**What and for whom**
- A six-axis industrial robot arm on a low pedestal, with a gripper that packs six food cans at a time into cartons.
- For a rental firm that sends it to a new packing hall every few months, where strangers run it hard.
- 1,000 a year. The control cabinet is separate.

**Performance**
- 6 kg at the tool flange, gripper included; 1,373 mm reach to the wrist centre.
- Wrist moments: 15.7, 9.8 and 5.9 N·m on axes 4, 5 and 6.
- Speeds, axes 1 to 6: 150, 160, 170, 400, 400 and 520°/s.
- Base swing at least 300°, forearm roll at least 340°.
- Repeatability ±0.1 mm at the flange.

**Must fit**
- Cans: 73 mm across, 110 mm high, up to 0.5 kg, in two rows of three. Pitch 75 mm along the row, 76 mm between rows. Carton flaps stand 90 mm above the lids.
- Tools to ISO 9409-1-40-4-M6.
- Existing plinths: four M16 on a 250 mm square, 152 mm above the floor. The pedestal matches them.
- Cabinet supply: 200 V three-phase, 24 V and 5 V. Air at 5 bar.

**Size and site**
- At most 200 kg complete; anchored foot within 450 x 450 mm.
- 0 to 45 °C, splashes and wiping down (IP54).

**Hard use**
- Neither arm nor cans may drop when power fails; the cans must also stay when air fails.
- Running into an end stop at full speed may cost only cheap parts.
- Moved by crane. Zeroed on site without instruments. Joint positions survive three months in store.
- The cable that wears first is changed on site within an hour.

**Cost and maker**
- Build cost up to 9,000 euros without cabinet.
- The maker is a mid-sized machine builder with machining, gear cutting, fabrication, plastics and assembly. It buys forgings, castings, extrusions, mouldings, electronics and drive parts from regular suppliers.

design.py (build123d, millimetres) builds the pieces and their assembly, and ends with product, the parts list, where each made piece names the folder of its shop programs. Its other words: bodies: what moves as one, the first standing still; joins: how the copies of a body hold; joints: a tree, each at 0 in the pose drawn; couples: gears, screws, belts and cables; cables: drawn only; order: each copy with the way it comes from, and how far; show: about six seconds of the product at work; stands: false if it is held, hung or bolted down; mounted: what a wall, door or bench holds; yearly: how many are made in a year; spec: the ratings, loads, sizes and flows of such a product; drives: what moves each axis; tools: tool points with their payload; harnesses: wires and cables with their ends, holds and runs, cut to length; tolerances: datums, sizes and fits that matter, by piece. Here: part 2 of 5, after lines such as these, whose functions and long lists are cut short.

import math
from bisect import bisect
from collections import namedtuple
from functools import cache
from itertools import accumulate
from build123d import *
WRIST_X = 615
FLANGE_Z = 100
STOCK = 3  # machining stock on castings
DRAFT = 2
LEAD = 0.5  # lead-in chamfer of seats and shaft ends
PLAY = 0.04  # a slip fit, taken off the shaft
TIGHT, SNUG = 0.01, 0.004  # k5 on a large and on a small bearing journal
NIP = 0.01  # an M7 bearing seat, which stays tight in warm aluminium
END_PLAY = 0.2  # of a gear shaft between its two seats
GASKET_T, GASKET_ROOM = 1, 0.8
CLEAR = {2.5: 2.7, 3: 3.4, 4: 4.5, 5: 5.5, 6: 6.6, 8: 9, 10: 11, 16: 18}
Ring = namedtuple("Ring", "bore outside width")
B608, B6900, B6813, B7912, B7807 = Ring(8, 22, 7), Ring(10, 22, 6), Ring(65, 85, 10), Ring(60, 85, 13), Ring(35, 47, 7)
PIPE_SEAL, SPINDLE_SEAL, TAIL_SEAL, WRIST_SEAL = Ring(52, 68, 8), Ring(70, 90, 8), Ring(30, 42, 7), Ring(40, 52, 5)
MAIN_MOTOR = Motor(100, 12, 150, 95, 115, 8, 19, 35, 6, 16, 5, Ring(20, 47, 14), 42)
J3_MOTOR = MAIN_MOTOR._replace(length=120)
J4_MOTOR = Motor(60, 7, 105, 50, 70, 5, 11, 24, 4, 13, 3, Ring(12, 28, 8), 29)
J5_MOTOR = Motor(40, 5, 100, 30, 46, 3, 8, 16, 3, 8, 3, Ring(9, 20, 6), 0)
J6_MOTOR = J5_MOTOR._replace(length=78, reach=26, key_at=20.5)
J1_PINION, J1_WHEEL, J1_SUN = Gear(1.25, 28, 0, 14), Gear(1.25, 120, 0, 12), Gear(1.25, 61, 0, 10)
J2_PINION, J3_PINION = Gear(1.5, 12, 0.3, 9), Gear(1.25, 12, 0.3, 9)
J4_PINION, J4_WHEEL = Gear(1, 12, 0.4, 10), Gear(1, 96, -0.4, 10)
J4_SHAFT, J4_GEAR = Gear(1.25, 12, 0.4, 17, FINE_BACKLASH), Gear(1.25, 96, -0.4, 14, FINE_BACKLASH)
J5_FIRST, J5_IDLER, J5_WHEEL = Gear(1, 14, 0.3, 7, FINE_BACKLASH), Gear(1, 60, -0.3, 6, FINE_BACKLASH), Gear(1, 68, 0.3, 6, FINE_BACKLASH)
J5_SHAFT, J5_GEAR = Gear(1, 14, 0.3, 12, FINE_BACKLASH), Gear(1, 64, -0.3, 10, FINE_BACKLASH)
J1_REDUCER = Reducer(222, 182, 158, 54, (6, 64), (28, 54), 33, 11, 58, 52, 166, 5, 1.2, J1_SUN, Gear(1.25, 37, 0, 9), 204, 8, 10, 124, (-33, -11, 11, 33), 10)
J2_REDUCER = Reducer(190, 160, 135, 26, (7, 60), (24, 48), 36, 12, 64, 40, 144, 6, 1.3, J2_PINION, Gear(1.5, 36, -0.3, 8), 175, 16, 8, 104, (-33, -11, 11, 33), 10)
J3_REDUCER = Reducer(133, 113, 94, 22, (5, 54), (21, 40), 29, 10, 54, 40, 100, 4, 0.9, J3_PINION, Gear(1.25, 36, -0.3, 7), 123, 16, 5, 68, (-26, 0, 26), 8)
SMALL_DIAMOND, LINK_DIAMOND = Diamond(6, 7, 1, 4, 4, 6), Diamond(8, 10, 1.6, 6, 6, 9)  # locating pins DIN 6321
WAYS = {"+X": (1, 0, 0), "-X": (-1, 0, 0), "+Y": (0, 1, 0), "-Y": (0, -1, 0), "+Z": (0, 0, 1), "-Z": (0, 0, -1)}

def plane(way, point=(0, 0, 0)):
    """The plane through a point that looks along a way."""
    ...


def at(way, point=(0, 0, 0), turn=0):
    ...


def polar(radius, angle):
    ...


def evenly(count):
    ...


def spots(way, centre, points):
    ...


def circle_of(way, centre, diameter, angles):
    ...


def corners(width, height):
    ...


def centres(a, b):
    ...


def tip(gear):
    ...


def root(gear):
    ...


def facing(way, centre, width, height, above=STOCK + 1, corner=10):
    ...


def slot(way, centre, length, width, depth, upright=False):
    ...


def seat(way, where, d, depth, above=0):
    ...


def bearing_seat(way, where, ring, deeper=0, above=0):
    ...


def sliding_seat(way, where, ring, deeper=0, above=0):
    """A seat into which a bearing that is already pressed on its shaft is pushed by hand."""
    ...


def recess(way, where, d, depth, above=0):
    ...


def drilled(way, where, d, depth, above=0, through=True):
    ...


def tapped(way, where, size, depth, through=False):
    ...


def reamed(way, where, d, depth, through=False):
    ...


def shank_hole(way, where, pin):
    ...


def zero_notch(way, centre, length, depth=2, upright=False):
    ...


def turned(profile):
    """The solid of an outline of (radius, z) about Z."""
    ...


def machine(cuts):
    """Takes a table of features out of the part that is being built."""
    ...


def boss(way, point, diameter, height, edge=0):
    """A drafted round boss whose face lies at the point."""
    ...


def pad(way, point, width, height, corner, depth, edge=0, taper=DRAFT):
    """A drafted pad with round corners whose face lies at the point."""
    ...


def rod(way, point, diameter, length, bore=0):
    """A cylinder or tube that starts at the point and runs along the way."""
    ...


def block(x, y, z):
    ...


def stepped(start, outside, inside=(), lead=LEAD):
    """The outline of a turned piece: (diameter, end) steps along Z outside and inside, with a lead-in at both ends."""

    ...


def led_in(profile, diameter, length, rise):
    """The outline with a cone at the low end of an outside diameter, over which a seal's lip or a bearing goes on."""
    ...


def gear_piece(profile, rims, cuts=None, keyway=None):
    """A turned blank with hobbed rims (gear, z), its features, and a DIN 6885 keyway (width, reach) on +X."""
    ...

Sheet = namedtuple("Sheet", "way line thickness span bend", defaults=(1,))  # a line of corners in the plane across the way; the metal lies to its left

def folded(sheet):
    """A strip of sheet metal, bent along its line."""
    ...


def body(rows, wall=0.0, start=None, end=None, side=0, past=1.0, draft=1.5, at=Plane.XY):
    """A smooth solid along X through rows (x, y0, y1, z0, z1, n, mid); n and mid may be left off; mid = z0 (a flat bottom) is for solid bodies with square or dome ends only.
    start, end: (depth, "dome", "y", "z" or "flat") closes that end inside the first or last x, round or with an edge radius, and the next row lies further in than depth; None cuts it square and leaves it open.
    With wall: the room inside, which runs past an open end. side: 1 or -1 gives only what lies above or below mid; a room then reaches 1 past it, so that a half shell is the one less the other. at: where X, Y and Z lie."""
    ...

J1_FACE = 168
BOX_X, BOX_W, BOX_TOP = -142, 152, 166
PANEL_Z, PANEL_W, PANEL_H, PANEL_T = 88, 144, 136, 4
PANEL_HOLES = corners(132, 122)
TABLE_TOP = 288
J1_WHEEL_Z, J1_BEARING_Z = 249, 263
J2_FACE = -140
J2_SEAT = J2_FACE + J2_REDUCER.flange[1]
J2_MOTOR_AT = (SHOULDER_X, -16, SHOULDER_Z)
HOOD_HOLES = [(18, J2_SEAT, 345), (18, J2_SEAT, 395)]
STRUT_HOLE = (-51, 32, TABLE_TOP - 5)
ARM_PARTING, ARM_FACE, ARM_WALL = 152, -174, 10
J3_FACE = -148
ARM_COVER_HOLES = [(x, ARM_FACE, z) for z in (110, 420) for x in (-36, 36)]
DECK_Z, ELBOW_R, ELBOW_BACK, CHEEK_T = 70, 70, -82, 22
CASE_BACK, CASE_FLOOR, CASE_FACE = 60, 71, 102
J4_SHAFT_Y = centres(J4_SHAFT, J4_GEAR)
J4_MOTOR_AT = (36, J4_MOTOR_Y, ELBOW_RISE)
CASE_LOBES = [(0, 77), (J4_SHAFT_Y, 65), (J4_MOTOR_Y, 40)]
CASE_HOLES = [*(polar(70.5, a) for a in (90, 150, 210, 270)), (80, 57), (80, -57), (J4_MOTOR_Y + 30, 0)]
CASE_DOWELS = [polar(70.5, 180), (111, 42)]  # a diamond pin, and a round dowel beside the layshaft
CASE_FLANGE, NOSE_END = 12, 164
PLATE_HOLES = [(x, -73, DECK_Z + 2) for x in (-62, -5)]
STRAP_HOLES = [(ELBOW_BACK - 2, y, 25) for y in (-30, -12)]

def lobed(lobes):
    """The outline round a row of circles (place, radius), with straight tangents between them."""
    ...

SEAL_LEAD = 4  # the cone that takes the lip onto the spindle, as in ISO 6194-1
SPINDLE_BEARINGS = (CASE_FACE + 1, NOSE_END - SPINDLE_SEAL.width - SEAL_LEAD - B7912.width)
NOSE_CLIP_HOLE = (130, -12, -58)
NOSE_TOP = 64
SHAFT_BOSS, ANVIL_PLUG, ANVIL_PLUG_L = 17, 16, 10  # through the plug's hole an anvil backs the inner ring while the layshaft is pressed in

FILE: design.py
ANVIL_PLUG_AT = (CASE_FACE + B6900.width + 1, J4_SHAFT_Y, 0)
J4_GREASE = [(105, -15), (94, 28)]  # inlet and outlet
NOSE_CUTS = {
    "joint face": facing("-X", (CASE_FACE, 44, 0), 254, 170),
    "rear bearing seat": bearing_seat("-X", [(CASE_FACE, 0, 0)], B7912, 1),
    "shaft bearing seat": bearing_seat("-X", [(CASE_FACE, J4_SHAFT_Y, 0)], B6900),
    "shaft bearing relief": recess("-X", [(CASE_FACE, J4_SHAFT_Y, 0)], 17, B6900.width + 1),
    "anvil thread": tapped("-X", [ANVIL_PLUG_AT], ANVIL_PLUG, CASE_FACE + SHAFT_BOSS - ANVIL_PLUG_AT[0] + 1, through=True),
    "screw holes": drilled("-X", spots("+X", (CASE_FACE, 0, 0), CASE_HOLES), CLEAR[6], CASE_FLANGE),
    "pin hole": shank_hole("-X", spots("+X", (CASE_FACE, 0, 0), CASE_DOWELS[:1]), SMALL_DIAMOND),
    "dowel hole": reamed("-X", spots("+X", (CASE_FACE, 0, 0), CASE_DOWELS[1:]), 6, 7),
    "front face": facing("+X", (NOSE_END, 0, 0), 130, 140),
    "shoulder bore": recess("+X", [(NOSE_END, 0, 0)], 79, NOSE_END - CASE_FACE - B7912.width),
    "seal seat": seat("+X", [(NOSE_END, 0, 0)], SPINDLE_SEAL.outside, SPINDLE_SEAL.width),
    "front bearing seat": bearing_seat("+X", [(NOSE_END - SPINDLE_SEAL.width, 0, 0)], B7912, SEAL_LEAD),
    "zero notch": zero_notch("+X", (NOSE_END, 54, 0), 12),
    "spot faces": recess("+X", spots("+X", (CASE_FACE + CASE_FLANGE - 2, 0, 0), CASE_HOLES), 14, 0, 36),
    "grease spot faces": recess("+X", spots("+X", (CASE_FACE + CASE_FLANGE - 2, 0, 0), J4_GREASE), 16, 0, 4),
    "grease threads": tapped("-X", spots("+X", (CASE_FACE, 0, 0), J4_GREASE), 10, CASE_FLANGE, through=True),
    "clip face": facing("-Z", (143, 0, NOSE_CLIP_HOLE[2]), 50, 70, above=6),
    "clip thread": tapped("-Z", [NOSE_CLIP_HOLE], 6, 11),
}


@cache
def spindle_housing_blank():
    length = NOSE_END + STOCK - CASE_FACE
    with BuildPart() as part:
        with BuildSketch(plane("+X", (CASE_FACE - STOCK, 0, 0))):
            add(lobed(CASE_LOBES))
        extrude(amount=CASE_FLANGE + STOCK, taper=DRAFT)
        fillet(part.edges().group_by(Axis.X)[-1], 3)
        with BuildPart() as barrel:
            with BuildSketch(plane("+X", (CASE_FACE, 0, 0))) as eight:
                RegularPolygon(57, 8, major_radius=False, rotation=22.5)
                fillet(eight.vertices(), 24)
            extrude(amount=length, taper=DRAFT)
            fillet(barrel.edges().group_by(Axis.X)[-1], 6)
        fillet(part.edges(Select.NEW), 3)
        add(pad("+X", (NOSE_END - 18, 0, NOSE_TOP - 12), 64, 24, 8, NOSE_END - 18 - CASE_FACE, edge=5))
        fillet(part.edges(Select.NEW), 2)
        add(pad("+X", (NOSE_END - 6, 0, NOSE_CLIP_HOLE[2] + 7), 44, 18, 4, NOSE_END - 6 - CASE_FACE))
        add(boss("+X", (CASE_FACE + SHAFT_BOSS, J4_SHAFT_Y + 2, 0), 36, 12, edge=3))
        fillet(part.edges(Select.NEW), 2)
        add(at("+X", (CASE_FACE - STOCK, 0, 0)) * turned([(0, 0), (37.5, 0), (35, length + STOCK), (0, length + STOCK)]), mode=Mode.SUBTRACT)
    return part.part


def make_spindle_housing():
    with BuildPart() as part:
        add(spindle_housing_blank())
        machine(NOSE_CUTS)
    return part.part


# ---------------------------------------------------------------- forearm and its covers
FOREARM_START, FOREARM_END, TUBE_R, TUBE_BORE_R, FOREARM_HALF = NOSE_END + 2, 518, 38, 31, 47
FOREARM_ROWS = [(FOREARM_START - STOCK, -TUBE_R, TUBE_R, -TUBE_R, TUBE_R, (2, 2), 0), (262, -TUBE_R, TUBE_R, -TUBE_R, TUBE_R, (2, 2), 0),
                (298, -40, 40, -42, 39, (2.1, 4), 0), (345, -44, 44, -44, 52, (3.5, 6), 0), (392, -FOREARM_HALF, FOREARM_HALF, -44, 63, (6, 6), 0),
                (450, -FOREARM_HALF, FOREARM_HALF, -44, 63, (6, 6), 0), (FOREARM_END, -FOREARM_HALF, FOREARM_HALF, -44, 63, (6, 6), 0)]
SIDE_START, SIDE_END, SIDE_HALF = 384, 664, 48
SIDE_INNER, SIDE_FLOOR, SIDE_FACE, SIDE_ROOF, SIDE_OUTER = -42, -54, -64, -74, -84
PIVOT_FACE = -34
BAY_START, BAY_FACE, BAY_FLOOR = 284, 16, -28
BAY = [(300, -27), (392, -37), (511, -37), (511, 37), (392, 37), (300, 27)]
J5_SHAFT_X = WRIST_X - centres(J5_SHAFT, J5_GEAR)
J5_IDLER_X = J5_SHAFT_X - centres(J5_IDLER, J5_WHEEL)
J5_FIRST_X = J5_IDLER_X - centres(J5_FIRST, J5_IDLER)
SIDE_ROOMS = [(J5_FIRST_X - 30, 20), (J5_FIRST_X, 22), (J5_IDLER_X, 34), (J5_SHAFT_X, 39), (WRIST_X, 36)]
SIDE_HOLES = [(x, side * z) for x, z in ((398, 28), (486, 33), (645, 29)) for side in (-1, 1)]
SIDE_DOWELS = [(460, 34), (543, -37)]  # a diamond pin and a round dowel
BAY_HOLES = [(x, side * z) for x, z in ((312, 34.5), (400, 41.5), (490, 41.5)) for side in (-1, 1)]
BEVEL_HOLES = [(J5_FIRST_X + x, z) for x, z in corners(54, 54)]
BEVEL_DOWELS = [(J5_FIRST_X - 36, z) for z in (-24, 24)]  # a diamond pin and a round dowel
BAY_CLIP_HOLE = (309, 12, 17)
J5_OUTLET = (555, SIDE_INNER - 2, 18)
BORE_CAP, BORE_CAP_AT = Ring(10, 13, 4.5), (J5_SHAFT_X, SIDE_INNER + 2, 0)  # closes the way of the anvil that backs the layshaft's inner bearing
SPINDLE_CIRCLE, SPINDLE_PILOT = 45, 32
PIVOT_SHOULDER = 2  # between the outer rings
PIVOT_BEARINGS = (PIVOT_FACE - WRIST_SEAL.width, PIVOT_FACE - WRIST_SEAL.width - B7807.width - PIVOT_SHOULDER)
FOREARM_CUTS = {
    "gear cover face": facing("-Y", (523, SIDE_FACE, 0), 300, 110),
    "outer pivot seat": seat("-Y", [(WRIST_X, SIDE_FLOOR, 0)], B7807.outside - NIP, PIVOT_BEARINGS[1] - SIDE_FLOOR, 2),
    "pivot shoulder": recess("-Y", [(WRIST_X, SIDE_FLOOR, 0)], 43, PIVOT_FACE + STOCK + 1 - SIDE_FLOOR),
    "idler bearing seat": sliding_seat("-Y", [(J5_IDLER_X, SIDE_FLOOR, 0)], B608, above=2),
    "layshaft bearing seat": bearing_seat("-Y", [(J5_SHAFT_X, SIDE_FLOOR, 0)], B608, above=2),
    "shaft bearing reliefs": recess("-Y", [(x, SIDE_FLOOR, 0) for x in (J5_IDLER_X, J5_SHAFT_X)], 17, B608.width + 1),
    "bevel shaft way": drilled("-Y", [(J5_FIRST_X, SIDE_FLOOR, 0)], 18, BAY_FLOOR + STOCK - SIDE_FLOOR),
    "gear cover threads": tapped("-Y", spots("-Y", (0, SIDE_FACE, 0), SIDE_HOLES), 4, 10),
    "gear cover dowels": reamed("-Y", spots("-Y", (0, SIDE_FACE, 0), SIDE_DOWELS), 4, 6),
    "motor cover face": facing("+Y", ((BAY_START + 530) / 2, BAY_FACE, 0), 530 - BAY_START, 110, above=30),
    "bay floor": facing("+Y", (J5_FIRST_X - 5, BAY_FLOOR, 0), 82, 74, above=BAY_FACE - BAY_FLOOR, corner=6),
    "bevel bearing seat": bearing_seat("+Y", [(J5_FIRST_X, BAY_FLOOR, 0)], B6900),
    "bevel housing threads": tapped("+Y", spots("-Y", (0, BAY_FLOOR, 0), BEVEL_HOLES), 5, 10),
    "bevel housing dowels": reamed("+Y", spots("-Y", (0, BAY_FLOOR, 0), BEVEL_DOWELS), 6, 10),
    "motor cover threads": tapped("+Y", spots("-Y", (0, BAY_FACE, 0), BAY_HOLES), 4, 10),
    "clip face": recess("+Y", [BAY_CLIP_HOLE], 17, 0, STOCK + 1),
    "clip thread": tapped("+Y", [BAY_CLIP_HOLE], 6, 11),
    "pivot face": facing("+Y", (WRIST_X, PIVOT_FACE, 0), 76, 76),
    "pivot seal seat": seat("+Y", [(WRIST_X, PIVOT_FACE, 0)], WRIST_SEAL.outside, WRIST_SEAL.width),
    "inner pivot seat": bearing_seat("+Y", [(WRIST_X, PIVOT_BEARINGS[0], 0)], B7807),
    "cap spot face": recess("+Y", [BORE_CAP_AT], 18, 0, PIVOT_FACE - BORE_CAP_AT[1] + 1),
    "anvil way": recess("+Y", [BORE_CAP_AT], BORE_CAP.outside - 1, BORE_CAP_AT[1] - SIDE_FLOOR - B608.width),
    "cap seat": seat("+Y", [BORE_CAP_AT], BORE_CAP.outside, BORE_CAP.width),
    "J5 zero notch": zero_notch("+Y", (WRIST_X, PIVOT_FACE, -33), 9, upright=True),
    "J4 zero notch": zero_notch("+Y", (FOREARM_START + 3, TUBE_R + 1, 0), 14, 3),
    "grease spot face": recess("+Y", [J5_OUTLET], 16, 0, 3),
    "grease thread": tapped("+Y", [J5_OUTLET], 10, J5_OUTLET[1] - SIDE_FLOOR, through=True),
    "spindle face": facing("-X", (FOREARM_START, 0, 0), 90, 90),
    "spindle pilot": seat("-X", [(FOREARM_START, 0, 0)], SPINDLE_PILOT, 5),
    "spindle threads": tapped("-X", circle_of("-X", (FOREARM_START, 0, 0), SPINDLE_CIRCLE, evenly(6)), 6, 16),
}


def side_outline():
    with BuildSketch() as sketch:
        with Locations(((SIDE_START + SIDE_END) / 2, 0)):
            Rectangle(SIDE_END - SIDE_START, 2 * SIDE_HALF)
        fillet(sketch.vertices().group_by(Axis.X)[-1], 42)
        fillet(sketch.vertices().group_by(Axis.X)[0], 20)
    return sketch.sketch


def side_room(mouth, floor):
    """The drafted room of the J5 gears between two planes across Y."""
    with BuildPart() as part:
        for y in (mouth, floor):
            inset = abs(y - mouth) * math.tan(math.radians(DRAFT))
            with BuildSketch(Plane.XZ.offset(-y)) as sketch:
                for x, radius in SIDE_ROOMS:
                    with Locations((x, 0)):
                        Circle(radius - inset)
                fillet(sketch.vertices().filter_by(lambda v: abs(v.Y) > 1), 6 + inset)
        loft(ruled=True)
        fillet(part.edges().filter_by_position(Axis.Y, floor - 0.1, floor + 0.1), 2)
    return part.part


def bay_outline():
    with BuildSketch() as sketch:
        Polygon(*BAY, align=None)
        fillet(sketch.vertices(), 9)
    return sketch.sketch


@cache
def forearm_loft():
    return body(FOREARM_ROWS, end=(6, "flat"), draft=DRAFT, at=Plane.XZ)


@cache
def forearm_skin():
    with BuildPart() as part:
        add(forearm_loft())
        add(pad("-Y", (BAY_START + STOCK + 150, BAY_FACE + STOCK, 0), 300, 140, 5, 40), mode=Mode.SUBTRACT)
        add(pad("-Y", (FOREARM_END + 20, -2, 0), 39.9, 140, 5, 40), mode=Mode.SUBTRACT)
        with BuildSketch(Plane.XZ.offset(-SIDE_INNER)):
            add(side_outline())
        extrude(amount=SIDE_INNER - SIDE_FACE + STOCK, taper=1.5)
        fillet(part.edges(Select.NEW), 2)
        add(boss("+Y", (WRIST_X, PIVOT_FACE + STOCK, 0), 64, 14))
        fillet(part.edges(Select.NEW), 4)
        add(boss("+Y", Vector(BORE_CAP_AT) + (0, 2, 0), 24, 5))
        add(side_room(SIDE_FACE - STOCK, SIDE_FLOOR), mode=Mode.SUBTRACT)
    return part.part


@cache
def forearm_core():
    """The tube's bore and the motor bay, with their prints"""
    with BuildPart() as part:
        add(at("+X") * turned([(0, 130), (13, 132), (13, 188), (TUBE_BORE_R, 196), (TUBE_BORE_R, 426), (27, 430), (0, 430)]))
        with BuildSketch(Plane.XZ.offset(4)):
            add(bay_outline())
        extrude(amount=-4 - BAY_FACE - STOCK)
        add(pad("-Y", (J5_FIRST_X - 6, BAY_FLOOR + STOCK, 0), 80, 68, 9, 25, edge=3))
        add(boss("+Y", Vector(BAY_CLIP_HOLE) + (0, 2, 0), 14, 44), mode=Mode.SUBTRACT)
    return part.part


@cache
def forearm_blank():
    with BuildPart() as part:
        add(forearm_skin())
        add(forearm_core(), mode=Mode.SUBTRACT)
    return part.part


def make_forearm():
    with BuildPart() as part:
        add(forearm_blank())
        machine(FOREARM_CUTS)
    return part.part


SIDE_BEARINGS = [(x, SIDE_ROOF, 0) for x in (J5_FIRST_X, J5_IDLER_X, J5_SHAFT_X)]
GEAR_COVER_CUTS = {
    "joint face": facing("+Y", (523, SIDE_FACE, 0), 300, 110),
    "bearing seats": sliding_seat("+Y", SIDE_BEARINGS, B608, END_PLAY, 2),
    "bearing reliefs": recess("+Y", SIDE_BEARINGS, 17, B608.width + 1),
    "pin hole": reamed("+Y", spots("-Y", (0, SIDE_FACE, 0), SIDE_DOWELS[:1]), SMALL_DIAMOND.head, SMALL_DIAMOND.height + 0.5),
    "dowel hole": reamed("+Y", spots("-Y", (0, SIDE_FACE, 0), SIDE_DOWELS[1:]), 4, 5),
    "screw holes": drilled("+Y", spots("-Y", (0, SIDE_FACE, 0), SIDE_HOLES), CLEAR[4], SIDE_FACE - SIDE_OUTER),
    "counterbores": recess("-Y", spots("-Y", (0, SIDE_FACE - 7, 0), SIDE_HOLES), 9, 0, 13),
    "grease thread": tapped("-Y", [(627, SIDE_OUTER, 24)], 10, SIDE_ROOF - SIDE_OUTER, through=True),
}


@cache
def gear_cover_blank():
    with BuildPart() as part:
        with BuildSketch(Plane.XZ.offset(-SIDE_FACE - STOCK)):
            add(side_outline())
        extrude(amount=SIDE_FACE - SIDE_OUTER + STOCK, taper=4)
        fillet(part.edges().group_by(Axis.Y)[0], 8)
        add(side_room(SIDE_FACE + STOCK, SIDE_ROOF), mode=Mode.SUBTRACT)
        with BuildSketch():  # the slope that carries on the forearm's flare
            Polygon((SIDE_START - 1, SIDE_FACE - 4), (SIDE_START - 1, SIDE_OUTER - 1), (SIDE_START + 42, SIDE_OUTER - 1), align=None)
        extrude(amount=SIDE_HALF + 1, both=True, mode=Mode.SUBTRACT)
    return part.part


def make_gear_cover():
    with BuildPart() as part:
        add(gear_cover_blank())
        machine(GEAR_COVER_CUTS)
    return part.part


BAY_GLAND, BAY_UNION, COVER_WALL = (414, 42, 8), (395, 42, -18), 4
GLAND_HOLE, UNION_HOLE = 16.5, 12.4
MOTOR_COVER_CUTS = {
    "joint face": facing("-Y", (402, BAY_FACE, 0), 250, 110),
    "screw holes": drilled("-Y", spots("-Y", (0, BAY_FACE, 0), BAY_HOLES), CLEAR[4], 8),
    "screw pockets": recess("+Y", spots("-Y", (0, BAY_FACE + 7, 0), [(x, z + math.copysign(2.5, z)) for x, z in BAY_HOLES]), 13, 0, 22),
    "gland face": recess("+Y", [BAY_GLAND, BAY_UNION], 26, 0, 3),
    "gland hole": drilled("+Y", [BAY_GLAND], GLAND_HOLE, 8),
    "union hole": drilled("+Y", [BAY_UNION], UNION_HOLE, 8),
    "end face": facing("-X", (BAY_START + END_PLAY, 28, 0), 60, 110, above=6),
}


@cache
def motor_cover_skin():
    with BuildPart() as part:
        add(forearm_loft())
        add(pad("+Y", ((BAY_START + FOREARM_END) / 2 - 1.6, BAY_FACE - STOCK + 40, 0), FOREARM_END - BAY_START, 140, 5, 40), mode=Mode.INTERSECT)
    return part.part


def motor_cover_room():
    with BuildPart() as part:
        with BuildSketch(plane("+Y", (0, BAY_FACE - STOCK, 0))):
            add(bay_outline())
            offset(amount=-2.5)
        extrude(amount=25, taper=4)
        fillet(part.edges().group_by(Axis.Y)[-1], 4)
        add(pad("+Y", (BAY_START + 12, TUBE_BORE_R, 0), 40, 30, 8, TUBE_BORE_R - BAY_FACE + STOCK, edge=6, taper=4))
    return part.part


@cache
def motor_cover_blank():
    with BuildPart() as part:
        add(motor_cover_skin())
        add(motor_cover_room(), mode=Mode.SUBTRACT)
    return part.part


def make_motor_cover():
    with BuildPart() as part:
        add(motor_cover_blank())
        machine(MOTOR_COVER_CUTS)
    return part.part


# ---------------------------------------------------------------- wrist head
HEAD_W, HEAD_CORNER, HEAD_TAIL, HEAD_FRONT, TAIL_END = 64, 12, -26, 56, -62
HEAD_SIDE = 50  # face of the junction pocket
J6_MOTOR_Z = 38
WAVE_D, WAVE_PILOT, WAVE_CIRCLE, WAVE_FLANGE, WAVE_L = 79, 56, 71, 10, 30  # size 17 strain wave unit
PIVOT_CIRCLE, PIVOT_PILOT, PIVOT_DOWEL_ANGLES = 24, 14, (0, 120, 240)
TAIL_HOLES = corners(51, 51)
SIDE_PLATE_HOLES = [(-21, -12), (21, -12), (0, 26)]
SIDE_GASKET, TAIL_GASKET, GASKET_BAND = (36.4, 42, 12), (63, 63, 26.5), 3.2  # width, height and corner
HEAD_CUTS = {
    "front face": facing("+Z", (0, 0, HEAD_FRONT), 96, 96),
    "reducer pilot": seat("+Z", [(0, 0, HEAD_FRONT)], WAVE_PILOT, 10),
    "motor pilot": recess("+Z", [(0, 0, HEAD_FRONT - 10)], J6_MOTOR.pilot - 4, HEAD_FRONT - 10 - J6_MOTOR_Z + STOCK + 1),
    "motor holes": drilled("+Z", circle_of("+Z", (0, 0, HEAD_FRONT - 10), J6_MOTOR.circle, evenly(4)), CLEAR[3], HEAD_FRONT - 10 - J6_MOTOR_Z + STOCK),
    "reducer threads": tapped("+Z", circle_of("+Z", (0, 0, HEAD_FRONT), WAVE_CIRCLE, evenly(6)), 4, 8),
    "tail face": facing("-Z", (0, 8, HEAD_TAIL), 84, 100),
    "motor face": facing("-Z", (0, 0, J6_MOTOR_Z), 46, 46, above=J6_MOTOR_Z - HEAD_TAIL, corner=8),
    "motor seat": seat("-Z", [(0, 0, J6_MOTOR_Z)], J6_MOTOR.pilot, 4),
    "tail threads": tapped("-Z", spots("-Z", (0, 0, HEAD_TAIL), TAIL_HOLES), 3, 8),
    "pivot face": facing("-Y", (0, PIVOT_FACE + 1, 0), 56, 56),
    "pivot pilot": seat("-Y", [(0, PIVOT_FACE + 1, 0)], PIVOT_PILOT, 4),
    "pivot threads": tapped("-Y", circle_of("-Y", (0, PIVOT_FACE + 1, 0), PIVOT_CIRCLE, evenly(6)), 4, 10, through=True),
    "pivot dowels": reamed("-Y", circle_of("-Y", (0, PIVOT_FACE + 1, 0), PIVOT_CIRCLE, PIVOT_DOWEL_ANGLES), 4, 5.5),
    "J5 zero notch": zero_notch("-Y", (27, PIVOT_FACE + 1, 0), 12, 4),
    "J6 zero notch": zero_notch("-Y", (0, -WAVE_D / 2, HEAD_FRONT - 3), 12, 1, upright=True),
    "side face": facing("+Y", (0, HEAD_SIDE, 5), 70, 70),
    "gasket recess": facing("+Y", (0, HEAD_SIDE - GASKET_ROOM, 0), SIDE_GASKET[0] + 0.4, SIDE_GASKET[1] + 0.4, above=1, corner=SIDE_GASKET[2]),
    "side threads": tapped("+Y", spots("-Y", (0, HEAD_SIDE, 0), SIDE_PLATE_HOLES), 4, 8),
}


@cache
def wrist_head_blank():
    with BuildPart() as part:
        with BuildSketch(Plane.XY.offset(HEAD_TAIL - STOCK)):
            RectangleRounded(HEAD_W, HEAD_W, HEAD_CORNER)
        extrude(amount=44 - HEAD_TAIL + STOCK)
        add(turned([(0, 30), (30, 30), (39.5, 41), (39.5, HEAD_FRONT + STOCK), (0, HEAD_FRONT + STOCK)]))
        add(boss("-Y", (0, PIVOT_FACE + 1 - STOCK, 0), 46, 8))
        add(pad("+Y", (0, HEAD_SIDE + STOCK, 5), 52, 54, 10, 30))
        add(pad("+Z", (0, 0, J6_MOTOR_Z - STOCK), 47, 47, 9, 70, edge=2, taper=0.5), mode=Mode.SUBTRACT)
        add(pad("-Y", (0, 20, 0), 28, 34, 8, 40), mode=Mode.SUBTRACT)
        add(pad("+Z", (0, 22, 8), 28, 12, 4, 48, taper=0), mode=Mode.SUBTRACT)
    return part.part


def make_wrist_head():
    with BuildPart() as part:
        add(wrist_head_blank())
        machine(HEAD_CUTS)
    return part.part


TAIL_CUTS = {
    "joint face": facing("+Z", (0, 0, HEAD_TAIL), 80, 80),
    "gasket recess": facing("+Z", (0, 0, HEAD_TAIL - GASKET_ROOM), HEAD_W + 2, HEAD_W + 2, above=1, corner=30.5),
    "screw holes": drilled("+Z", spots("+Z", (0, 0, HEAD_TAIL), TAIL_HOLES), CLEAR[3], 24),
    "screw pockets": recess("-Z", spots("-Z", (0, 0, HEAD_TAIL - 23), corners(54, 54)), 11, 0, 14),
}


@cache
def tail_cover_blank():
    height = HEAD_TAIL + STOCK - TAIL_END
    with BuildPart() as part:
        add(pad("-Z", (0, 0, TAIL_END), HEAD_W - 2, HEAD_W - 2, HEAD_CORNER - 1, height, edge=8, taper=1.5))
        with BuildPart(mode=Mode.SUBTRACT) as room:
            with BuildSketch(plane("-Z", (0, 0, HEAD_TAIL + STOCK))):
                RectangleRounded(56, 56, 23)
            extrude(amount=height - 4, taper=DRAFT)
            fillet(room.edges().group_by(Axis.Z)[0], 5)
    return part.part


def make_tail_cover():
    with BuildPart() as part:
        add(tail_cover_blank())
        machine(TAIL_CUTS)
    return part.part


# ---------------------------------------------------------------- gears and shafts
Turning = namedtuple("Turning", "profile rims cuts keyway", defaults=((), {}, None))
PINION_START = 7


def pinion(motor, gear, teeth_from):
    """A motor pinion: a keyed sleeve, a cone and a neck for the hob to run out, and the teeth; one screw draws it onto the shaft's end."""
    sleeve, end = round(1.6 * motor.shaft), teeth_from + gear.width
    neck = [(sleeve, motor.reach + 2.5), (math.floor(2 * root(gear) - 0.2), teeth_from)] if sleeve > 2 * root(gear) else [(sleeve, teeth_from)]
    profile = stepped(PINION_START, [*neck, (2 * tip(gear), end)], [(motor.shaft, motor.reach), (CLEAR[motor.end_screw], end)])
    if len(neck) > 1:
        profile[2:3] = [(sleeve / 2, neck[0][1] - 0.15 * sleeve), (tip(gear) + 0.5, neck[0][1])]
    return Turning(profile, [(gear, teeth_from)], {"key slot": slot("+X", (sleeve / 2, 0, PINION_START), 6 * motor.key, motor.key, (sleeve - motor.shaft) / 2 + 1, upright=True)})


def wheel(gear, start, bore, keyway):
    return Turning(stepped(start, [(2 * tip(gear), start + gear.width)], [(bore, start + gear.width)]), [(gear, start)], {}, keyway)


J1_SUN_Z = J1_FACE + J1_REDUCER.top + 1
CARRIER_BEARING_Z = J1_SUN_Z - 1 - B6813.width
J1_WHEEL_BORE = 69
J1_WHEEL_SEAT = J1_WHEEL_BORE + 0.08  # a shrink fit
CENTRE_FOOT = B6813.bore - 0.015  # g5: this journal slides by hand into the reducer's own bearing, which no anvil can back
CENTRE_NECK = B6813.bore + TIGHT + 0.02  # the wheel's shrink fit closes this hollow journal to k5
CENTRE_GEAR = Turning(
    stepped(CARRIER_BEARING_Z, [(CENTRE_FOOT, J1_SUN_Z - 1), (71, J1_SUN_Z), (2 * tip(J1_SUN), J1_SUN_Z + J1_SUN.width), (72, J1_WHEEL_Z),
                                (J1_WHEEL_SEAT, J1_BEARING_Z), (CENTRE_NECK, J1_BEARING_Z + B6813.width)], [(55, J1_BEARING_Z + B6813.width)]),
    [(J1_SUN, J1_SUN_Z)], {"key seat": slot("+X", (J1_WHEEL_BORE / 2 + 0.2, 0, J1_WHEEL_Z + 6), 8, 4, 2.7, upright=True)})
J1_FIRST_WHEEL = wheel(J1_WHEEL, J1_WHEEL_Z, J1_WHEEL_BORE, (4, J1_WHEEL_BORE / 2 + 1.8))
PIPE_FLANGE, PIPE_CIRCLE, PIPE_BORE = 6, 72, 46
PIPE_Z = (J1_FACE - PIPE_FLANGE, TABLE_TOP + 3)
PIPE_PILOT_R, PIPE_GROOVE_R, PIPE_RING_Z = (J1_REDUCER.bore - PLAY) / 2, J1_REDUCER.bore / 2 - 1.6, J1_FACE + 7
CABLE_PIPE = Turning(
    [(42, PIPE_Z[0]), (42, J1_FACE), (PIPE_PILOT_R, J1_FACE), (PIPE_PILOT_R, PIPE_RING_Z - 1.4), (PIPE_GROOVE_R, PIPE_RING_Z - 1.4), (PIPE_GROOVE_R, PIPE_RING_Z + 1.4), (PIPE_PILOT_R, PIPE_RING_Z + 1.4),
     (PIPE_PILOT_R, J1_FACE + 11), (PIPE_SEAL.bore / 2, J1_FACE + 13), (PIPE_SEAL.bore / 2, PIPE_Z[1] - 2), (PIPE_SEAL.bore / 2 - 0.8, PIPE_Z[1]),
     (PIPE_BORE / 2 + 1, PIPE_Z[1]), (PIPE_BORE / 2, PIPE_Z[1] - 3), (PIPE_BORE / 2, PIPE_Z[0] + 7), (PIPE_BORE / 2 + 5, PIPE_Z[0])],
    cuts={"screw holes": drilled("-Z", circle_of("-Z", (0, 0, PIPE_Z[0]), PIPE_CIRCLE, evenly(4)), CLEAR[5], PIPE_FLANGE)})
J1_MOTOR_PINION = pinion(MAIN_MOTOR, J1_PINION, TABLE_TOP - J1_WHEEL_Z - J1_WHEEL.width - 1)
J2_MOTOR_PINION = pinion(MAIN_MOTOR, J2_PINION, J2_MOTOR_AT[1] - J2_FACE - J2_REDUCER.top - J2_PINION.width)
J3_MOTOR_PINION = pinion(J3_MOTOR, J3_PINION, -J3_FACE - J3_REDUCER.top - J3_PINION.width)

J4_WHEEL_X = CASE_FLOOR + 2
J4_TEETH_X = J4_WHEEL_X + J4_WHEEL.width
J4_GEAR_X = J4_TEETH_X + 2
SPINDLE_STEP = SPINDLE_BEARINGS[0] + 0.6  # short of the gear's hub, so that its screws clamp spacer and inner rings even where each ring is 0.15 narrow
J4_MOTOR_PINION = pinion(J4_MOTOR, J4_PINION, J4_WHEEL_X - J4_MOTOR_AT[0])
J4_FIRST_WHEEL = wheel(J4_WHEEL, J4_WHEEL_X, 12, (4, 7.8))
J4_PINION_SHAFT = Turning(
    stepped(CASE_FLOOR - B6900.width, [(B6900.bore + SNUG, CASE_FLOOR), (12 + 3 * TIGHT, J4_TEETH_X), (2 * tip(J4_SHAFT), J4_TEETH_X + J4_SHAFT.width), (12.5, CASE_FACE), (B6900.bore + SNUG, CASE_FACE + B6900.width)]),
    [(J4_SHAFT, J4_TEETH_X)], {"key seat": slot("+X", (6.1, 0, J4_WHEEL_X + 4.5), 8, 4, 2.6, upright=True)})
J4_OUTPUT_GEAR = Turning(
    stepped(J4_GEAR_X, [(2 * tip(J4_GEAR), J4_GEAR_X + J4_GEAR.width), (67, SPINDLE_BEARINGS[0])], [(SPINDLE_PILOT, SPINDLE_BEARINGS[0])]), [(J4_GEAR, J4_GEAR_X)],
    {"counterbores": recess("-Z", circle_of("+Z", (0, 0, J4_GEAR_X), SPINDLE_CIRCLE + 2, range(0, 360, 60)), 10, 6),
     "screw holes": drilled("-Z", circle_of("+Z", (0, 0, J4_GEAR_X + 6), SPINDLE_CIRCLE + 2, range(0, 360, 60)), CLEAR[5], 12)})
SPINDLE_STEPS = stepped(CASE_BACK + 1, [(TAIL_SEAL.bore, J4_GEAR_X + 3), (SPINDLE_PILOT - PLAY, SPINDLE_STEP), (B7912.bore + TIGHT, SPINDLE_BEARINGS[1] + B7912.width),
                                        (SPINDLE_SEAL.bore, FOREARM_START), (SPINDLE_PILOT - PLAY, FOREARM_START + 4)], [(24, FOREARM_START + 4)], lead=1)
SPINDLE = Turning(
    led_in(led_in(led_in(SPINDLE_STEPS, TAIL_SEAL.bore, 3, 1.25), B7912.bore + TIGHT, 1.5, LEAD), SPINDLE_SEAL.bore, SEAL_LEAD, 2),
    cuts={"counterbores": recess("-Z", circle_of("+Z", (0, 0, SPINDLE_STEP), SPINDLE_CIRCLE, evenly(6)), 11, 7),
          "gear threads": tapped("-Z", circle_of("+Z", (0, 0, SPINDLE_STEP), SPINDLE_CIRCLE + 2, range(0, 360, 60)), 5, 10),
          "screw holes": drilled("+Z", circle_of("+Z", (0, 0, FOREARM_START), SPINDLE_CIRCLE, evenly(6)), CLEAR[6], FOREARM_START - SPINDLE_STEP - 7)})

# The spacer is lapped 0.02 shorter than the housing's shoulder, which sets the preload of the bearing pair.
SPINDLE_SPACER = Turning(stepped(SPINDLE_BEARINGS[0] + B7912.width, [(67, SPINDLE_BEARINGS[1])], [(B7912.bore + 0.2, SPINDLE_BEARINGS[1])]))

# The J5 train lies along -Y, so its heights are the forearm's with the sign turned.
OUTER_PLANE = 66.5
BEVEL_FRONT = 12

J5_GEAR_Z = OUTER_PLANE - 1 - J5_GEAR.width
OUTER_JOURNAL = (B608.bore + SNUG, B608.width - SIDE_ROOF)
J5_BEVEL_SHAFT = Turning(
    stepped(BEVEL_FRONT + 0.5, [(10 - 2 * TIGHT, -BAY_FLOOR), (B6900.bore + SNUG, B6900.width - BAY_FLOOR), (12, OUTER_PLANE - 0.5), (2 * tip(J5_FIRST), OUTER_PLANE - 0.5 + J5_FIRST.width), (10, -SIDE_ROOF), OUTER_JOURNAL]),
    [(J5_FIRST, OUTER_PLANE - 0.5)], {"key seat": slot("+X", (5.1, 0, 22), 10, 3, 1.9, upright=True), "end thread": tapped("-Z", [(0, 0, BEVEL_FRONT + 0.5)], 3, 8)})
J5_IDLER_GEAR = Turning(
    stepped(-SIDE_FLOOR - B608.width, [(B608.bore + SNUG, -SIDE_FLOOR), (10, OUTER_PLANE), (2 * tip(J5_IDLER), OUTER_PLANE + J5_IDLER.width), (10, -SIDE_ROOF), OUTER_JOURNAL]), [(J5_IDLER, OUTER_PLANE)])
J5_PINION_SHAFT = Turning(
    stepped(-SIDE_FLOOR - B608.width, [(B608.bore + SNUG, -SIDE_FLOOR), (10, OUTER_PLANE - J5_SHAFT.width), (2 * tip(J5_SHAFT), OUTER_PLANE), (10 + 3 * TIGHT, -SIDE_ROOF), OUTER_JOURNAL]),
    [(J5_SHAFT, OUTER_PLANE - J5_SHAFT.width)], {"key seat": slot("+X", (5.1, 0, OUTER_PLANE + 3.3), 6, 3, 1.9, upright=True)})
J5_SECOND_WHEEL = wheel(J5_WHEEL, OUTER_PLANE, 10, (3, 6.4))
# The pivot's whole end face seats on the wrist head, and three dowels carry the torque.
# The shim is picked 0.02 thicker than the step measured from that face to the seal sleeve, which preloads the bearing pair.
PIVOT_SEAT, PIVOT_SHIM = -PIVOT_FACE - 1, 0.5
J5_OUTPUT_GEAR = Turning(
    led_in(stepped(PIVOT_SEAT - 3.5, [(PIVOT_PILOT - PLAY, PIVOT_SEAT), (B7807.bore + TIGHT, B7807.width - PIVOT_BEARINGS[1]), (38.5, J5_GEAR_Z), (2 * tip(J5_GEAR), J5_GEAR_Z + J5_GEAR.width)]),
           B7807.bore + TIGHT, 1, LEAD), [(J5_GEAR, J5_GEAR_Z)],
    {"counterbores": recess("+Z", circle_of("+Z", (0, 0, J5_GEAR_Z + J5_GEAR.width), PIVOT_CIRCLE, evenly(6)), 8, 5.5),
     "screw holes": drilled("+Z", circle_of("+Z", (0, 0, J5_GEAR_Z + J5_GEAR.width - 5.5), PIVOT_CIRCLE, evenly(6)), CLEAR[4], 27),
     "dowel holes": reamed("-Z", circle_of("+Z", (0, 0, PIVOT_SEAT), PIVOT_CIRCLE, PIVOT_DOWEL_ANGLES), 4, 5)})
SEAL_SLEEVE = Turning(stepped(PIVOT_SEAT + PIVOT_SHIM, [(WRIST_SEAL.bore, -PIVOT_BEARINGS[0])], [(B7807.bore - 2 * TIGHT, -PIVOT_BEARINGS[0])], lead=0.3))

# The tool flange is ISO 9409-1-40-4-M6.
FLANGE_D, FLANGE_CIRCLE, FLANGE_RECESS = 50, 40, 25
FLANGE_T = FLANGE_Z - HEAD_FRONT - WAVE_L
WAVE_OUT_CIRCLE, WAVE_OUT_PILOT = 17, 10
WAVE_DOWELS = [(0, -16), (0, 16)]  # two dowels carry the torque from the reducer into the flange
TOOL_FLANGE = Turning(
    stepped(-FLANGE_T - 3, [(WAVE_OUT_PILOT - PLAY, -FLANGE_T), (FLANGE_D, 0)], [(0, -5), (FLANGE_RECESS, 0)]),
    cuts={"counterbores": recess("+Z", circle_of("+Z", (0, 0, -5), WAVE_OUT_CIRCLE, evenly(6)), 7.5, 4),
          "screw holes": drilled("+Z", circle_of("+Z", (0, 0, -9), WAVE_OUT_CIRCLE, evenly(6)), CLEAR[4], FLANGE_T - 9),
          "tool threads": tapped("+Z", circle_of("+Z", (0, 0, 0), FLANGE_CIRCLE, evenly(4)), 6, FLANGE_T, through=True),
          "dowel hole": reamed("+Z", [(FLANGE_CIRCLE / 2, 0, 0)], 6, 6),
          "zero notch": zero_notch("+Z", (0, -FLANGE_D / 2 - 1, 0), 8, 8, upright=True),
          "reducer dowels": reamed("-Z", spots("+Z", (0, 0, -FLANGE_T), WAVE_DOWELS), 4, 5)})

BEVEL_BOX = ((J5_FIRST_X - 43, J5_FIRST_X + 32), (BAY_FLOOR, 21), (-33, 33))
J5_MOTOR_AT = (BEVEL_BOX[0][0], 0, 0)
BEVEL_CUTS = {
    "wheel room": recess("-Y", [(J5_FIRST_X, BAY_FLOOR, 0)], 59, 13 - BAY_FLOOR),
    "pin hole": shank_hole("-Y", spots("-Y", (0, BAY_FLOOR, 0), BEVEL_DOWELS[:1]), SMALL_DIAMOND),
    "dowel hole": reamed("-Y", spots("-Y", (0, BAY_FLOOR, 0), BEVEL_DOWELS[1:]), 6, 7),
    "counterbores": recess("+Y", spots("-Y", (0, BEVEL_BOX[1][1], 0), BEVEL_HOLES), 16, 7),
    "screw holes": drilled("+Y", spots("-Y", (0, BEVEL_BOX[1][1] - 7, 0), BEVEL_HOLES), CLEAR[5], 42),
    "grease thread": tapped("+Y", [(J5_FIRST_X, BEVEL_BOX[1][1], 16)], 10, BEVEL_BOX[1][1] - 13, through=True),
    "motor pilot": seat("-X", [J5_MOTOR_AT], J5_MOTOR.pilot, 4),
    "pinion way": recess("-X", [J5_MOTOR_AT], 24, 20),
    "motor threads": tapped("-X", circle_of("-X", J5_MOTOR_AT, J5_MOTOR.circle, evenly(4)), 3, 8),
}


def make_centre_gear():
    return gear_piece(*CENTRE_GEAR)


def make_j1_wheel():
    return gear_piece(*J1_FIRST_WHEEL)


def make_cable_pipe():
    return gear_piece(*CABLE_PIPE)


def make_j1_pinion():
    return gear_piece(*J1_MOTOR_PINION)


def make_j2_pinion():
    return gear_piece(*J2_MOTOR_PINION)


def make_j3_pinion():
    return gear_piece(*J3_MOTOR_PINION)


def make_j4_pinion():
    return gear_piece(*J4_MOTOR_PINION)


def make_j4_wheel():
    return gear_piece(*J4_FIRST_WHEEL)


def make_j4_pinion_shaft():
    return gear_piece(*J4_PINION_SHAFT)


def make_j4_output_gear():
    return gear_piece(*J4_OUTPUT_GEAR)


def make_spindle():
    return gear_piece(*SPINDLE)


def make_spindle_spacer():
    return gear_piece(*SPINDLE_SPACER)


def make_j5_bevel_shaft():
    return gear_piece(*J5_BEVEL_SHAFT)


def make_j5_idler():
    return gear_piece(*J5_IDLER_GEAR)


def make_j5_pinion_shaft():
    return gear_piece(*J5_PINION_SHAFT)


def make_j5_wheel():
    return gear_piece(*J5_SECOND_WHEEL)


def make_j5_output_gear():
    return gear_piece(*J5_OUTPUT_GEAR)


def make_seal_sleeve():
    return gear_piece(*SEAL_SLEEVE)


def make_tool_flange():
    return gear_piece(*TOOL_FLANGE)


def bevel_housing_blank():
    with BuildPart() as part:
        add(block(*BEVEL_BOX))
        fillet(part.edges().filter_by(Axis.Y), 6)
    return part.part


def make_bevel_housing():
    with BuildPart() as part:
        add(bevel_housing_blank())
        machine(BEVEL_CUTS)
    return part.part


# ---------------------------------------------------------------- gripper
SWIVEL_L, SWIVEL_PILOT, SWIVEL_PORT = 24, 20, 12
GRIPPER_T, RAIL_L, RAIL_W, BRIDGE_W = 26, 184, 28, 62
CUP_PITCH, ROW_PITCH = 75, 76
GRIPPER_FACE, GALLERY_Z = SWIVEL_L + GRIPPER_T, SWIVEL_L + 8.5
CUPS = [(i * CUP_PITCH, j * ROW_PITCH / 2, GRIPPER_FACE) for i in (-1, 0, 1) for j in (-1, 1)]
STEM_D, STEM_L, STEM_SCREW, STEM_THREAD, CUP_D, CUP_L = 16, 86, 12, 13, 52, 34
CHECK_VALVE_D, CHECK_VALVE_L = 6, 8  # in each stem; it shuts when its cup finds no can
CUP_BORE, CUP_NECK = 10, 11
RAIL_ENDS = {way: [(WAYS[way][0] * RAIL_L / 2, j * ROW_PITCH / 2, GALLERY_Z) for j in (-1, 1)] for way in ("+X", "-X")}
CROSS_END = [(0, (ROW_PITCH + RAIL_W) / 2, GALLERY_Z)]
GRIPPER_CUTS = {  # drilled galleries lead the vacuum from the middle to each stem
    "pilot": seat("-Z", [(0, 0, SWIVEL_L)], SWIVEL_PILOT, 3.2),
    "inlet": recess("-Z", [(0, 0, SWIVEL_L)], 6, 8),
    "dowel hole": reamed("-Z", [(FLANGE_CIRCLE / 2, 0, SWIVEL_L)], 6, 7),
    "screw holes": drilled("+Z", circle_of("+Z", (0, 0, GRIPPER_FACE), FLANGE_CIRCLE, evenly(4)), CLEAR[6], GRIPPER_T),
    "stem threads": tapped("+Z", CUPS, STEM_SCREW, 15.5),
    "front galleries": drilled("+X", RAIL_ENDS["+X"], 8.5, RAIL_L / 2),
    "front plug threads": tapped("+X", RAIL_ENDS["+X"], 10, 11),
    "rear galleries": drilled("-X", RAIL_ENDS["-X"], 8.5, RAIL_L / 2),
    "rear plug threads": tapped("-X", RAIL_ENDS["-X"], 10, 11),
    "cross gallery": drilled("+Y", CROSS_END, 8.5, ROW_PITCH + RAIL_W / 2 - 2, through=False),
    "side plug threads": tapped("+Y", CROSS_END, 10, RAIL_W / 2 - 1, through=True),
}


def gripper_plate_blank():
    with BuildPart() as part:
        with BuildSketch(Plane.XY.offset(SWIVEL_L)) as outline:
            Rectangle(BRIDGE_W, ROW_PITCH)
            with GridLocations(0, ROW_PITCH, 1, 2):
                Rectangle(RAIL_L, RAIL_W)
            fillet(outline.vertices().filter_by(lambda v: abs(v.X) < BRIDGE_W), 10)
            fillet(outline.vertices().filter_by(lambda v: abs(v.X) > BRIDGE_W), 3)
        extrude(amount=GRIPPER_T)
    return part.part


def make_gripper_plate():
    with BuildPart() as part:
        add(gripper_plate_blank())
        machine(GRIPPER_CUTS)
    return part.part


BARB_Z = STEM_L + CUP_NECK  # the cup's neck snaps over the barb
STEM = Turning(stepped(-STEM_THREAD, [(STEM_SCREW, -2.5), (STEM_SCREW - 1.4, 0), (STEM_D, STEM_L), (CUP_BORE + 0.8, BARB_Z), (CUP_BORE + 4, BARB_Z + 2)], [(5, BARB_Z + 2)], lead=1),
               cuts={**{f"spanner flat {way}": facing(way, (WAYS[way][0] * 7, 0, 20), 30, 14, corner=5) for way in ("+X", "-X")},
                     "valve thread": tapped("-Z", [(0, 0, -STEM_THREAD)], CHECK_VALVE_D, CHECK_VALVE_L + 1.5)})


def make_cup_stem():
    return gear_piece(*STEM)


# ---------------------------------------------------------------- sheet metal
HOOD_TOP, HOOD_TONGUE_Y, HOOD_TIE_Z = 448, 14, 398
HOOD = Sheet("+X", [(J2_SEAT, 278), (J2_SEAT, HOOD_TOP), (HOOD_TONGUE_Y, HOOD_TOP), (HOOD_TONGUE_Y, HOOD_TIE_Z - 14)], 3, (-62, 30))
BRACKET_T = 4
HOOD_STRUT = Sheet("+X", [(HOOD_TONGUE_Y - BRACKET_T, HOOD_TIE_Z + 16), (HOOD_TONGUE_Y - BRACKET_T, STRUT_HOLE[2]), (STRUT_HOLE[1] + 8, STRUT_HOLE[2])],
                   BRACKET_T, (STRUT_HOLE[0] - 11, STRUT_HOLE[0] + 11))
COVER_RISE = 32
ARM_COVER = Sheet("+Z", [(45, ARM_FACE), (24, ARM_FACE), (16, ARM_FACE - COVER_RISE), (-16, ARM_FACE - COVER_RISE), (-24, ARM_FACE), (-45, ARM_FACE)], 1.5, (-4, 490))
PLATE_BACK, PLATE_T, PLATE_TOP = -47, 5, 248
VALVE_PLATE = Sheet("+X", [(-84, DECK_Z + 2), (PLATE_BACK, DECK_Z + 2), (PLATE_BACK, PLATE_TOP)], PLATE_T, (-228, 14), 1.5)
STAY_REACH, STAY_L, STAY_W, STAY_TIE, STAY_HOLES = 22, 46, 32, 28, [(-9, 0), (9, 0)]
STAY = Sheet("+X", [(-8, 0), (STAY_REACH, 0), (STAY_REACH, STAY_L)], BRACKET_T, (-STAY_W / 2, STAY_W / 2))
# The J1 bundle comes down to the first tie of the base stay, and turns up to the second, on the axis
BASE_STAY_Y, BASE_STAY_Z, BASE_TIES = 14, 50, (-72, 0)
BASE_STAY = Sheet("+Z", [(BOX_X, 55), (BOX_X, BASE_STAY_Y), (18, BASE_STAY_Y)], BRACKET_T, (BASE_STAY_Z - 12, BASE_STAY_Z + 12))
BASE_STAY_HOLES = [(y, BASE_STAY_Z) for y in (37, 48)]
STRAP_TIE = 78
SOCKET_Z, SOCKET_HOLES = 120, corners(103, 32)
AIR_UNIT_AT, MANIFOLDS_AT, EJECTOR_AT = (-147, 208), [(-38, 198), (-38, 132)], (-128, 100)
UNIT_HOLES = [(-20, 0), (20, 0)]
PLATE_UNIT_HOLES = [(x + dx, PLATE_BACK, z) for x, z in (AIR_UNIT_AT, *MANIFOLDS_AT, EJECTOR_AT) for dx, _ in UNIT_HOLES]
SWIVEL_HOLES = [(x, FLANGE_Z + SWIVEL_PORT) for x in (-12, 12)]
PANEL_CUTS = {"socket threads": tapped("+Z", spots("+Z", (0, SOCKET_Z - PANEL_Z, PANEL_T), SOCKET_HOLES), 4, PANEL_T, through=True)}
AIR_INLET, FUSE_AT, STUDS_AT = (-40, 84), (48, 84), [(-22, 50), (-46, 50)]  # studs for protective earth and for the screens


def make_cable_hood():
    with BuildPart() as part:
        add(folded(HOOD))
        with BuildSketch(plane("-Y", (0, J2_SEAT, 0))):
            with Locations((-24, 330)):
                RectangleRounded(52, 144, 10)
            with Locations((20, 290)):
                Rectangle(60, 72)
            with Locations(*[(x, z) for x, _, z in HOOD_HOLES]):
                Circle(CLEAR[6] / 2)
        extrude(amount=HOOD.thickness, mode=Mode.SUBTRACT)
        with BuildSketch(plane("-Y", (0, HOOD_TONGUE_Y + HOOD.thickness, 0))):
            with Locations((-10, HOOD_TIE_Z), (10, HOOD_TIE_Z)):
                SlotOverall(10, 4, rotation=90)
        extrude(amount=HOOD.thickness, mode=Mode.SUBTRACT)
    return part.part


def make_hood_strut():
    with BuildPart() as part:
        add(folded(HOOD_STRUT))
        add(rod("+Z", STRUT_HOLE, CLEAR[6], BRACKET_T), mode=Mode.SUBTRACT)
    return part.part


def make_arm_cover():
    with BuildPart() as part:
        add(folded(ARM_COVER))
        with BuildSketch(plane("-Y", (0, ARM_FACE, 0))):
            with Locations(*[(x, z) for x, _, z in ARM_COVER_HOLES]):
                Circle(CLEAR[6] / 2)
            with Locations((-52, 30), (52, 30)):
                RectangleRounded(40, 110, 8)
        extrude(amount=ARM_COVER.thickness, mode=Mode.SUBTRACT)
    return part.part


def make_valve_plate():
    with BuildPart() as part:
        add(folded(VALVE_PLATE))
        with BuildSketch(plane("-Y", (0, PLATE_BACK, 0))):
            with Locations(*[(x, z) for x, _, z in PLATE_UNIT_HOLES]):
                Circle(CLEAR[4] / 2)
            with Locations(*MANIFOLDS_AT, EJECTOR_AT):
                Circle(7)
        extrude(amount=PLATE_T, mode=Mode.SUBTRACT)
        add([rod("+Z", spot, CLEAR[6], PLATE_T) for spot in PLATE_HOLES], mode=Mode.SUBTRACT)
    return part.part


def make_cable_stay():
    with BuildPart() as part:
        add(folded(STAY))
        add([rod("+Z", spot, CLEAR[5], STAY.thickness) for spot in STAY_HOLES], mode=Mode.SUBTRACT)
        with BuildSketch(plane("-Y", (0, STAY_REACH, 0))):
            with Locations((0, STAY_TIE - 8), (0, STAY_TIE + 8)):
                SlotOverall(10, 4)
        extrude(amount=STAY.thickness, mode=Mode.SUBTRACT)
    return part.part


def make_base_stay():
    with BuildPart() as part:
        add(folded(BASE_STAY))
        add([rod("+X", (BOX_X, *spot), CLEAR[5], BRACKET_T) for spot in BASE_STAY_HOLES], mode=Mode.SUBTRACT)
        with BuildSketch(plane("+Y", (0, BASE_STAY_Y, BASE_STAY_Z))):
            with Locations(*[(x + side * 10, 0) for x in BASE_TIES for side in (-1, 1)]):
                SlotOverall(10, 4, rotation=90)
        extrude(amount=BRACKET_T, mode=Mode.SUBTRACT)
    return part.part


def make_cable_strap():
    with BuildPart() as part:
        with BuildSketch():
            with Locations((STRAP_TIE / 2 + 4, 0)):
                RectangleRounded(STRAP_TIE + 24, 30, 4)
            with Locations((0, 0), (STRAP_HOLES[1][1] - STRAP_HOLES[0][1], 0)):
                Circle(CLEAR[5] / 2, mode=Mode.SUBTRACT)
            with Locations((STRAP_TIE - 8, 0), (STRAP_TIE + 8, 0)):
                SlotOverall(10, 4, rotation=90, mode=Mode.SUBTRACT)
        extrude(amount=BRACKET_T)
    return part.part


def connector_panel_blank():
    with BuildPart() as part:
        with BuildSketch():
            RectangleRounded(PANEL_W, PANEL_H, 5)
            with Locations(*PANEL_HOLES, *[(y, z - PANEL_Z) for y, z in (*BASE_STAY_HOLES, *STUDS_AT)]):
                Circle(CLEAR[5] / 2, mode=Mode.SUBTRACT)
            with Locations((0, SOCKET_Z - PANEL_Z)):  # cut-out of a size 16B heavy-duty housing
                RectangleRounded(86, 36, 3, mode=Mode.SUBTRACT)
            with Locations(*[(y, z - PANEL_Z) for y, z in (AIR_INLET, FUSE_AT)]):
                Circle(UNION_HOLE / 2, mode=Mode.SUBTRACT)
        extrude(amount=PANEL_T)
    return part.part


def make_connector_panel():
    with BuildPart() as part:
        add(connector_panel_blank())
        machine(PANEL_CUTS)
    return part.part


def make_wrist_side_plate():
    """Closes the head's junction pocket and keeps the air swivel's ring from turning"""
    with BuildPart() as part:
        with BuildSketch() as outline:
            Polygon((-27, -21), (27, -21), (27, 34), (19, 50), (19, FLANGE_Z + 22), (-19, FLANGE_Z + 22), (-19, 50), (-27, 34), align=None)
            fillet(outline.vertices(), 6)
            Circle(GLAND_HOLE / 2, mode=Mode.SUBTRACT)
            with Locations(*SIDE_PLATE_HOLES, *SWIVEL_HOLES):
                Circle(CLEAR[4] / 2, mode=Mode.SUBTRACT)
            with Locations((0, FLANGE_Z + SWIVEL_PORT)):
                Circle(6, mode=Mode.SUBTRACT)
        extrude(amount=2)
    return part.part


# ---------------------------------------------------------------- mouldings, gaskets and the encoder board
CAP_WALL, CAP_SKIRT, CAP_NOTCH, CAP_BAND = 2.4, 20, (14, 15), 9
SIGNAL_D = 3.5  # encoder and valve cables
BOOT_WALL, BOOT_NECK, BOOT_H = 2, 21, HOOD_TIE_Z - 10 - TABLE_TOP


def across(motor):
    """Width of a motor's eight-sided case."""
    return motor.frame - 2


def cap_holes(motor):
    return [polar(across(motor) / 2 - 4.6, a) for a in evenly(4)]


def cap_form(motor, inset):
    """A skirt and a dome, taken in all round by the inset."""
    rim, dome = across(motor) / 2, across(motor) / 2 - 9
    skirt, top = CAP_SKIRT - inset, motor.cap - inset
    with BuildPart() as part:
        add(turned([(0, 0), (rim - inset, 0), (rim - inset - 0.7, skirt), (dome - inset, skirt), (dome - 0.5 * (top - skirt) - inset, top), (0, top)]))
        fillet(part.edges().sort_by(Axis.Z)[-1], dome / 3 - inset)
        fillet(part.edges().filter_by(GeomType.CIRCLE).filter_by_position(Axis.Z, skirt - 0.1, skirt + 0.1), 0.8)
    return part.part


def encoder_cap(motor):
    rim = across(motor) / 2
    with BuildPart() as part:
        add(cap_form(motor, 0))
        with BuildPart(mode=Mode.SUBTRACT):
            add(cap_form(motor, CAP_WALL))
            add([boss("-Z", spot, 6, CAP_SKIRT - CAP_WALL) for spot in cap_holes(motor)], mode=Mode.SUBTRACT)
        with Locations(*cap_holes(motor)):
            Cone(CLEAR[3] / 2 + 0.25, CLEAR[3] / 2, CAP_SKIRT, align=(Align.CENTER, Align.CENTER, Align.MIN), mode=Mode.SUBTRACT)
        add(pad("+Z", (rim, 0, CAP_NOTCH[1]), 14, CAP_NOTCH[0], 1, CAP_NOTCH[1]), mode=Mode.SUBTRACT)
    return part.part


def make_large_encoder_cap():
    return encoder_cap(MAIN_MOTOR)


def make_small_encoder_cap():
    return encoder_cap(J4_MOTOR)
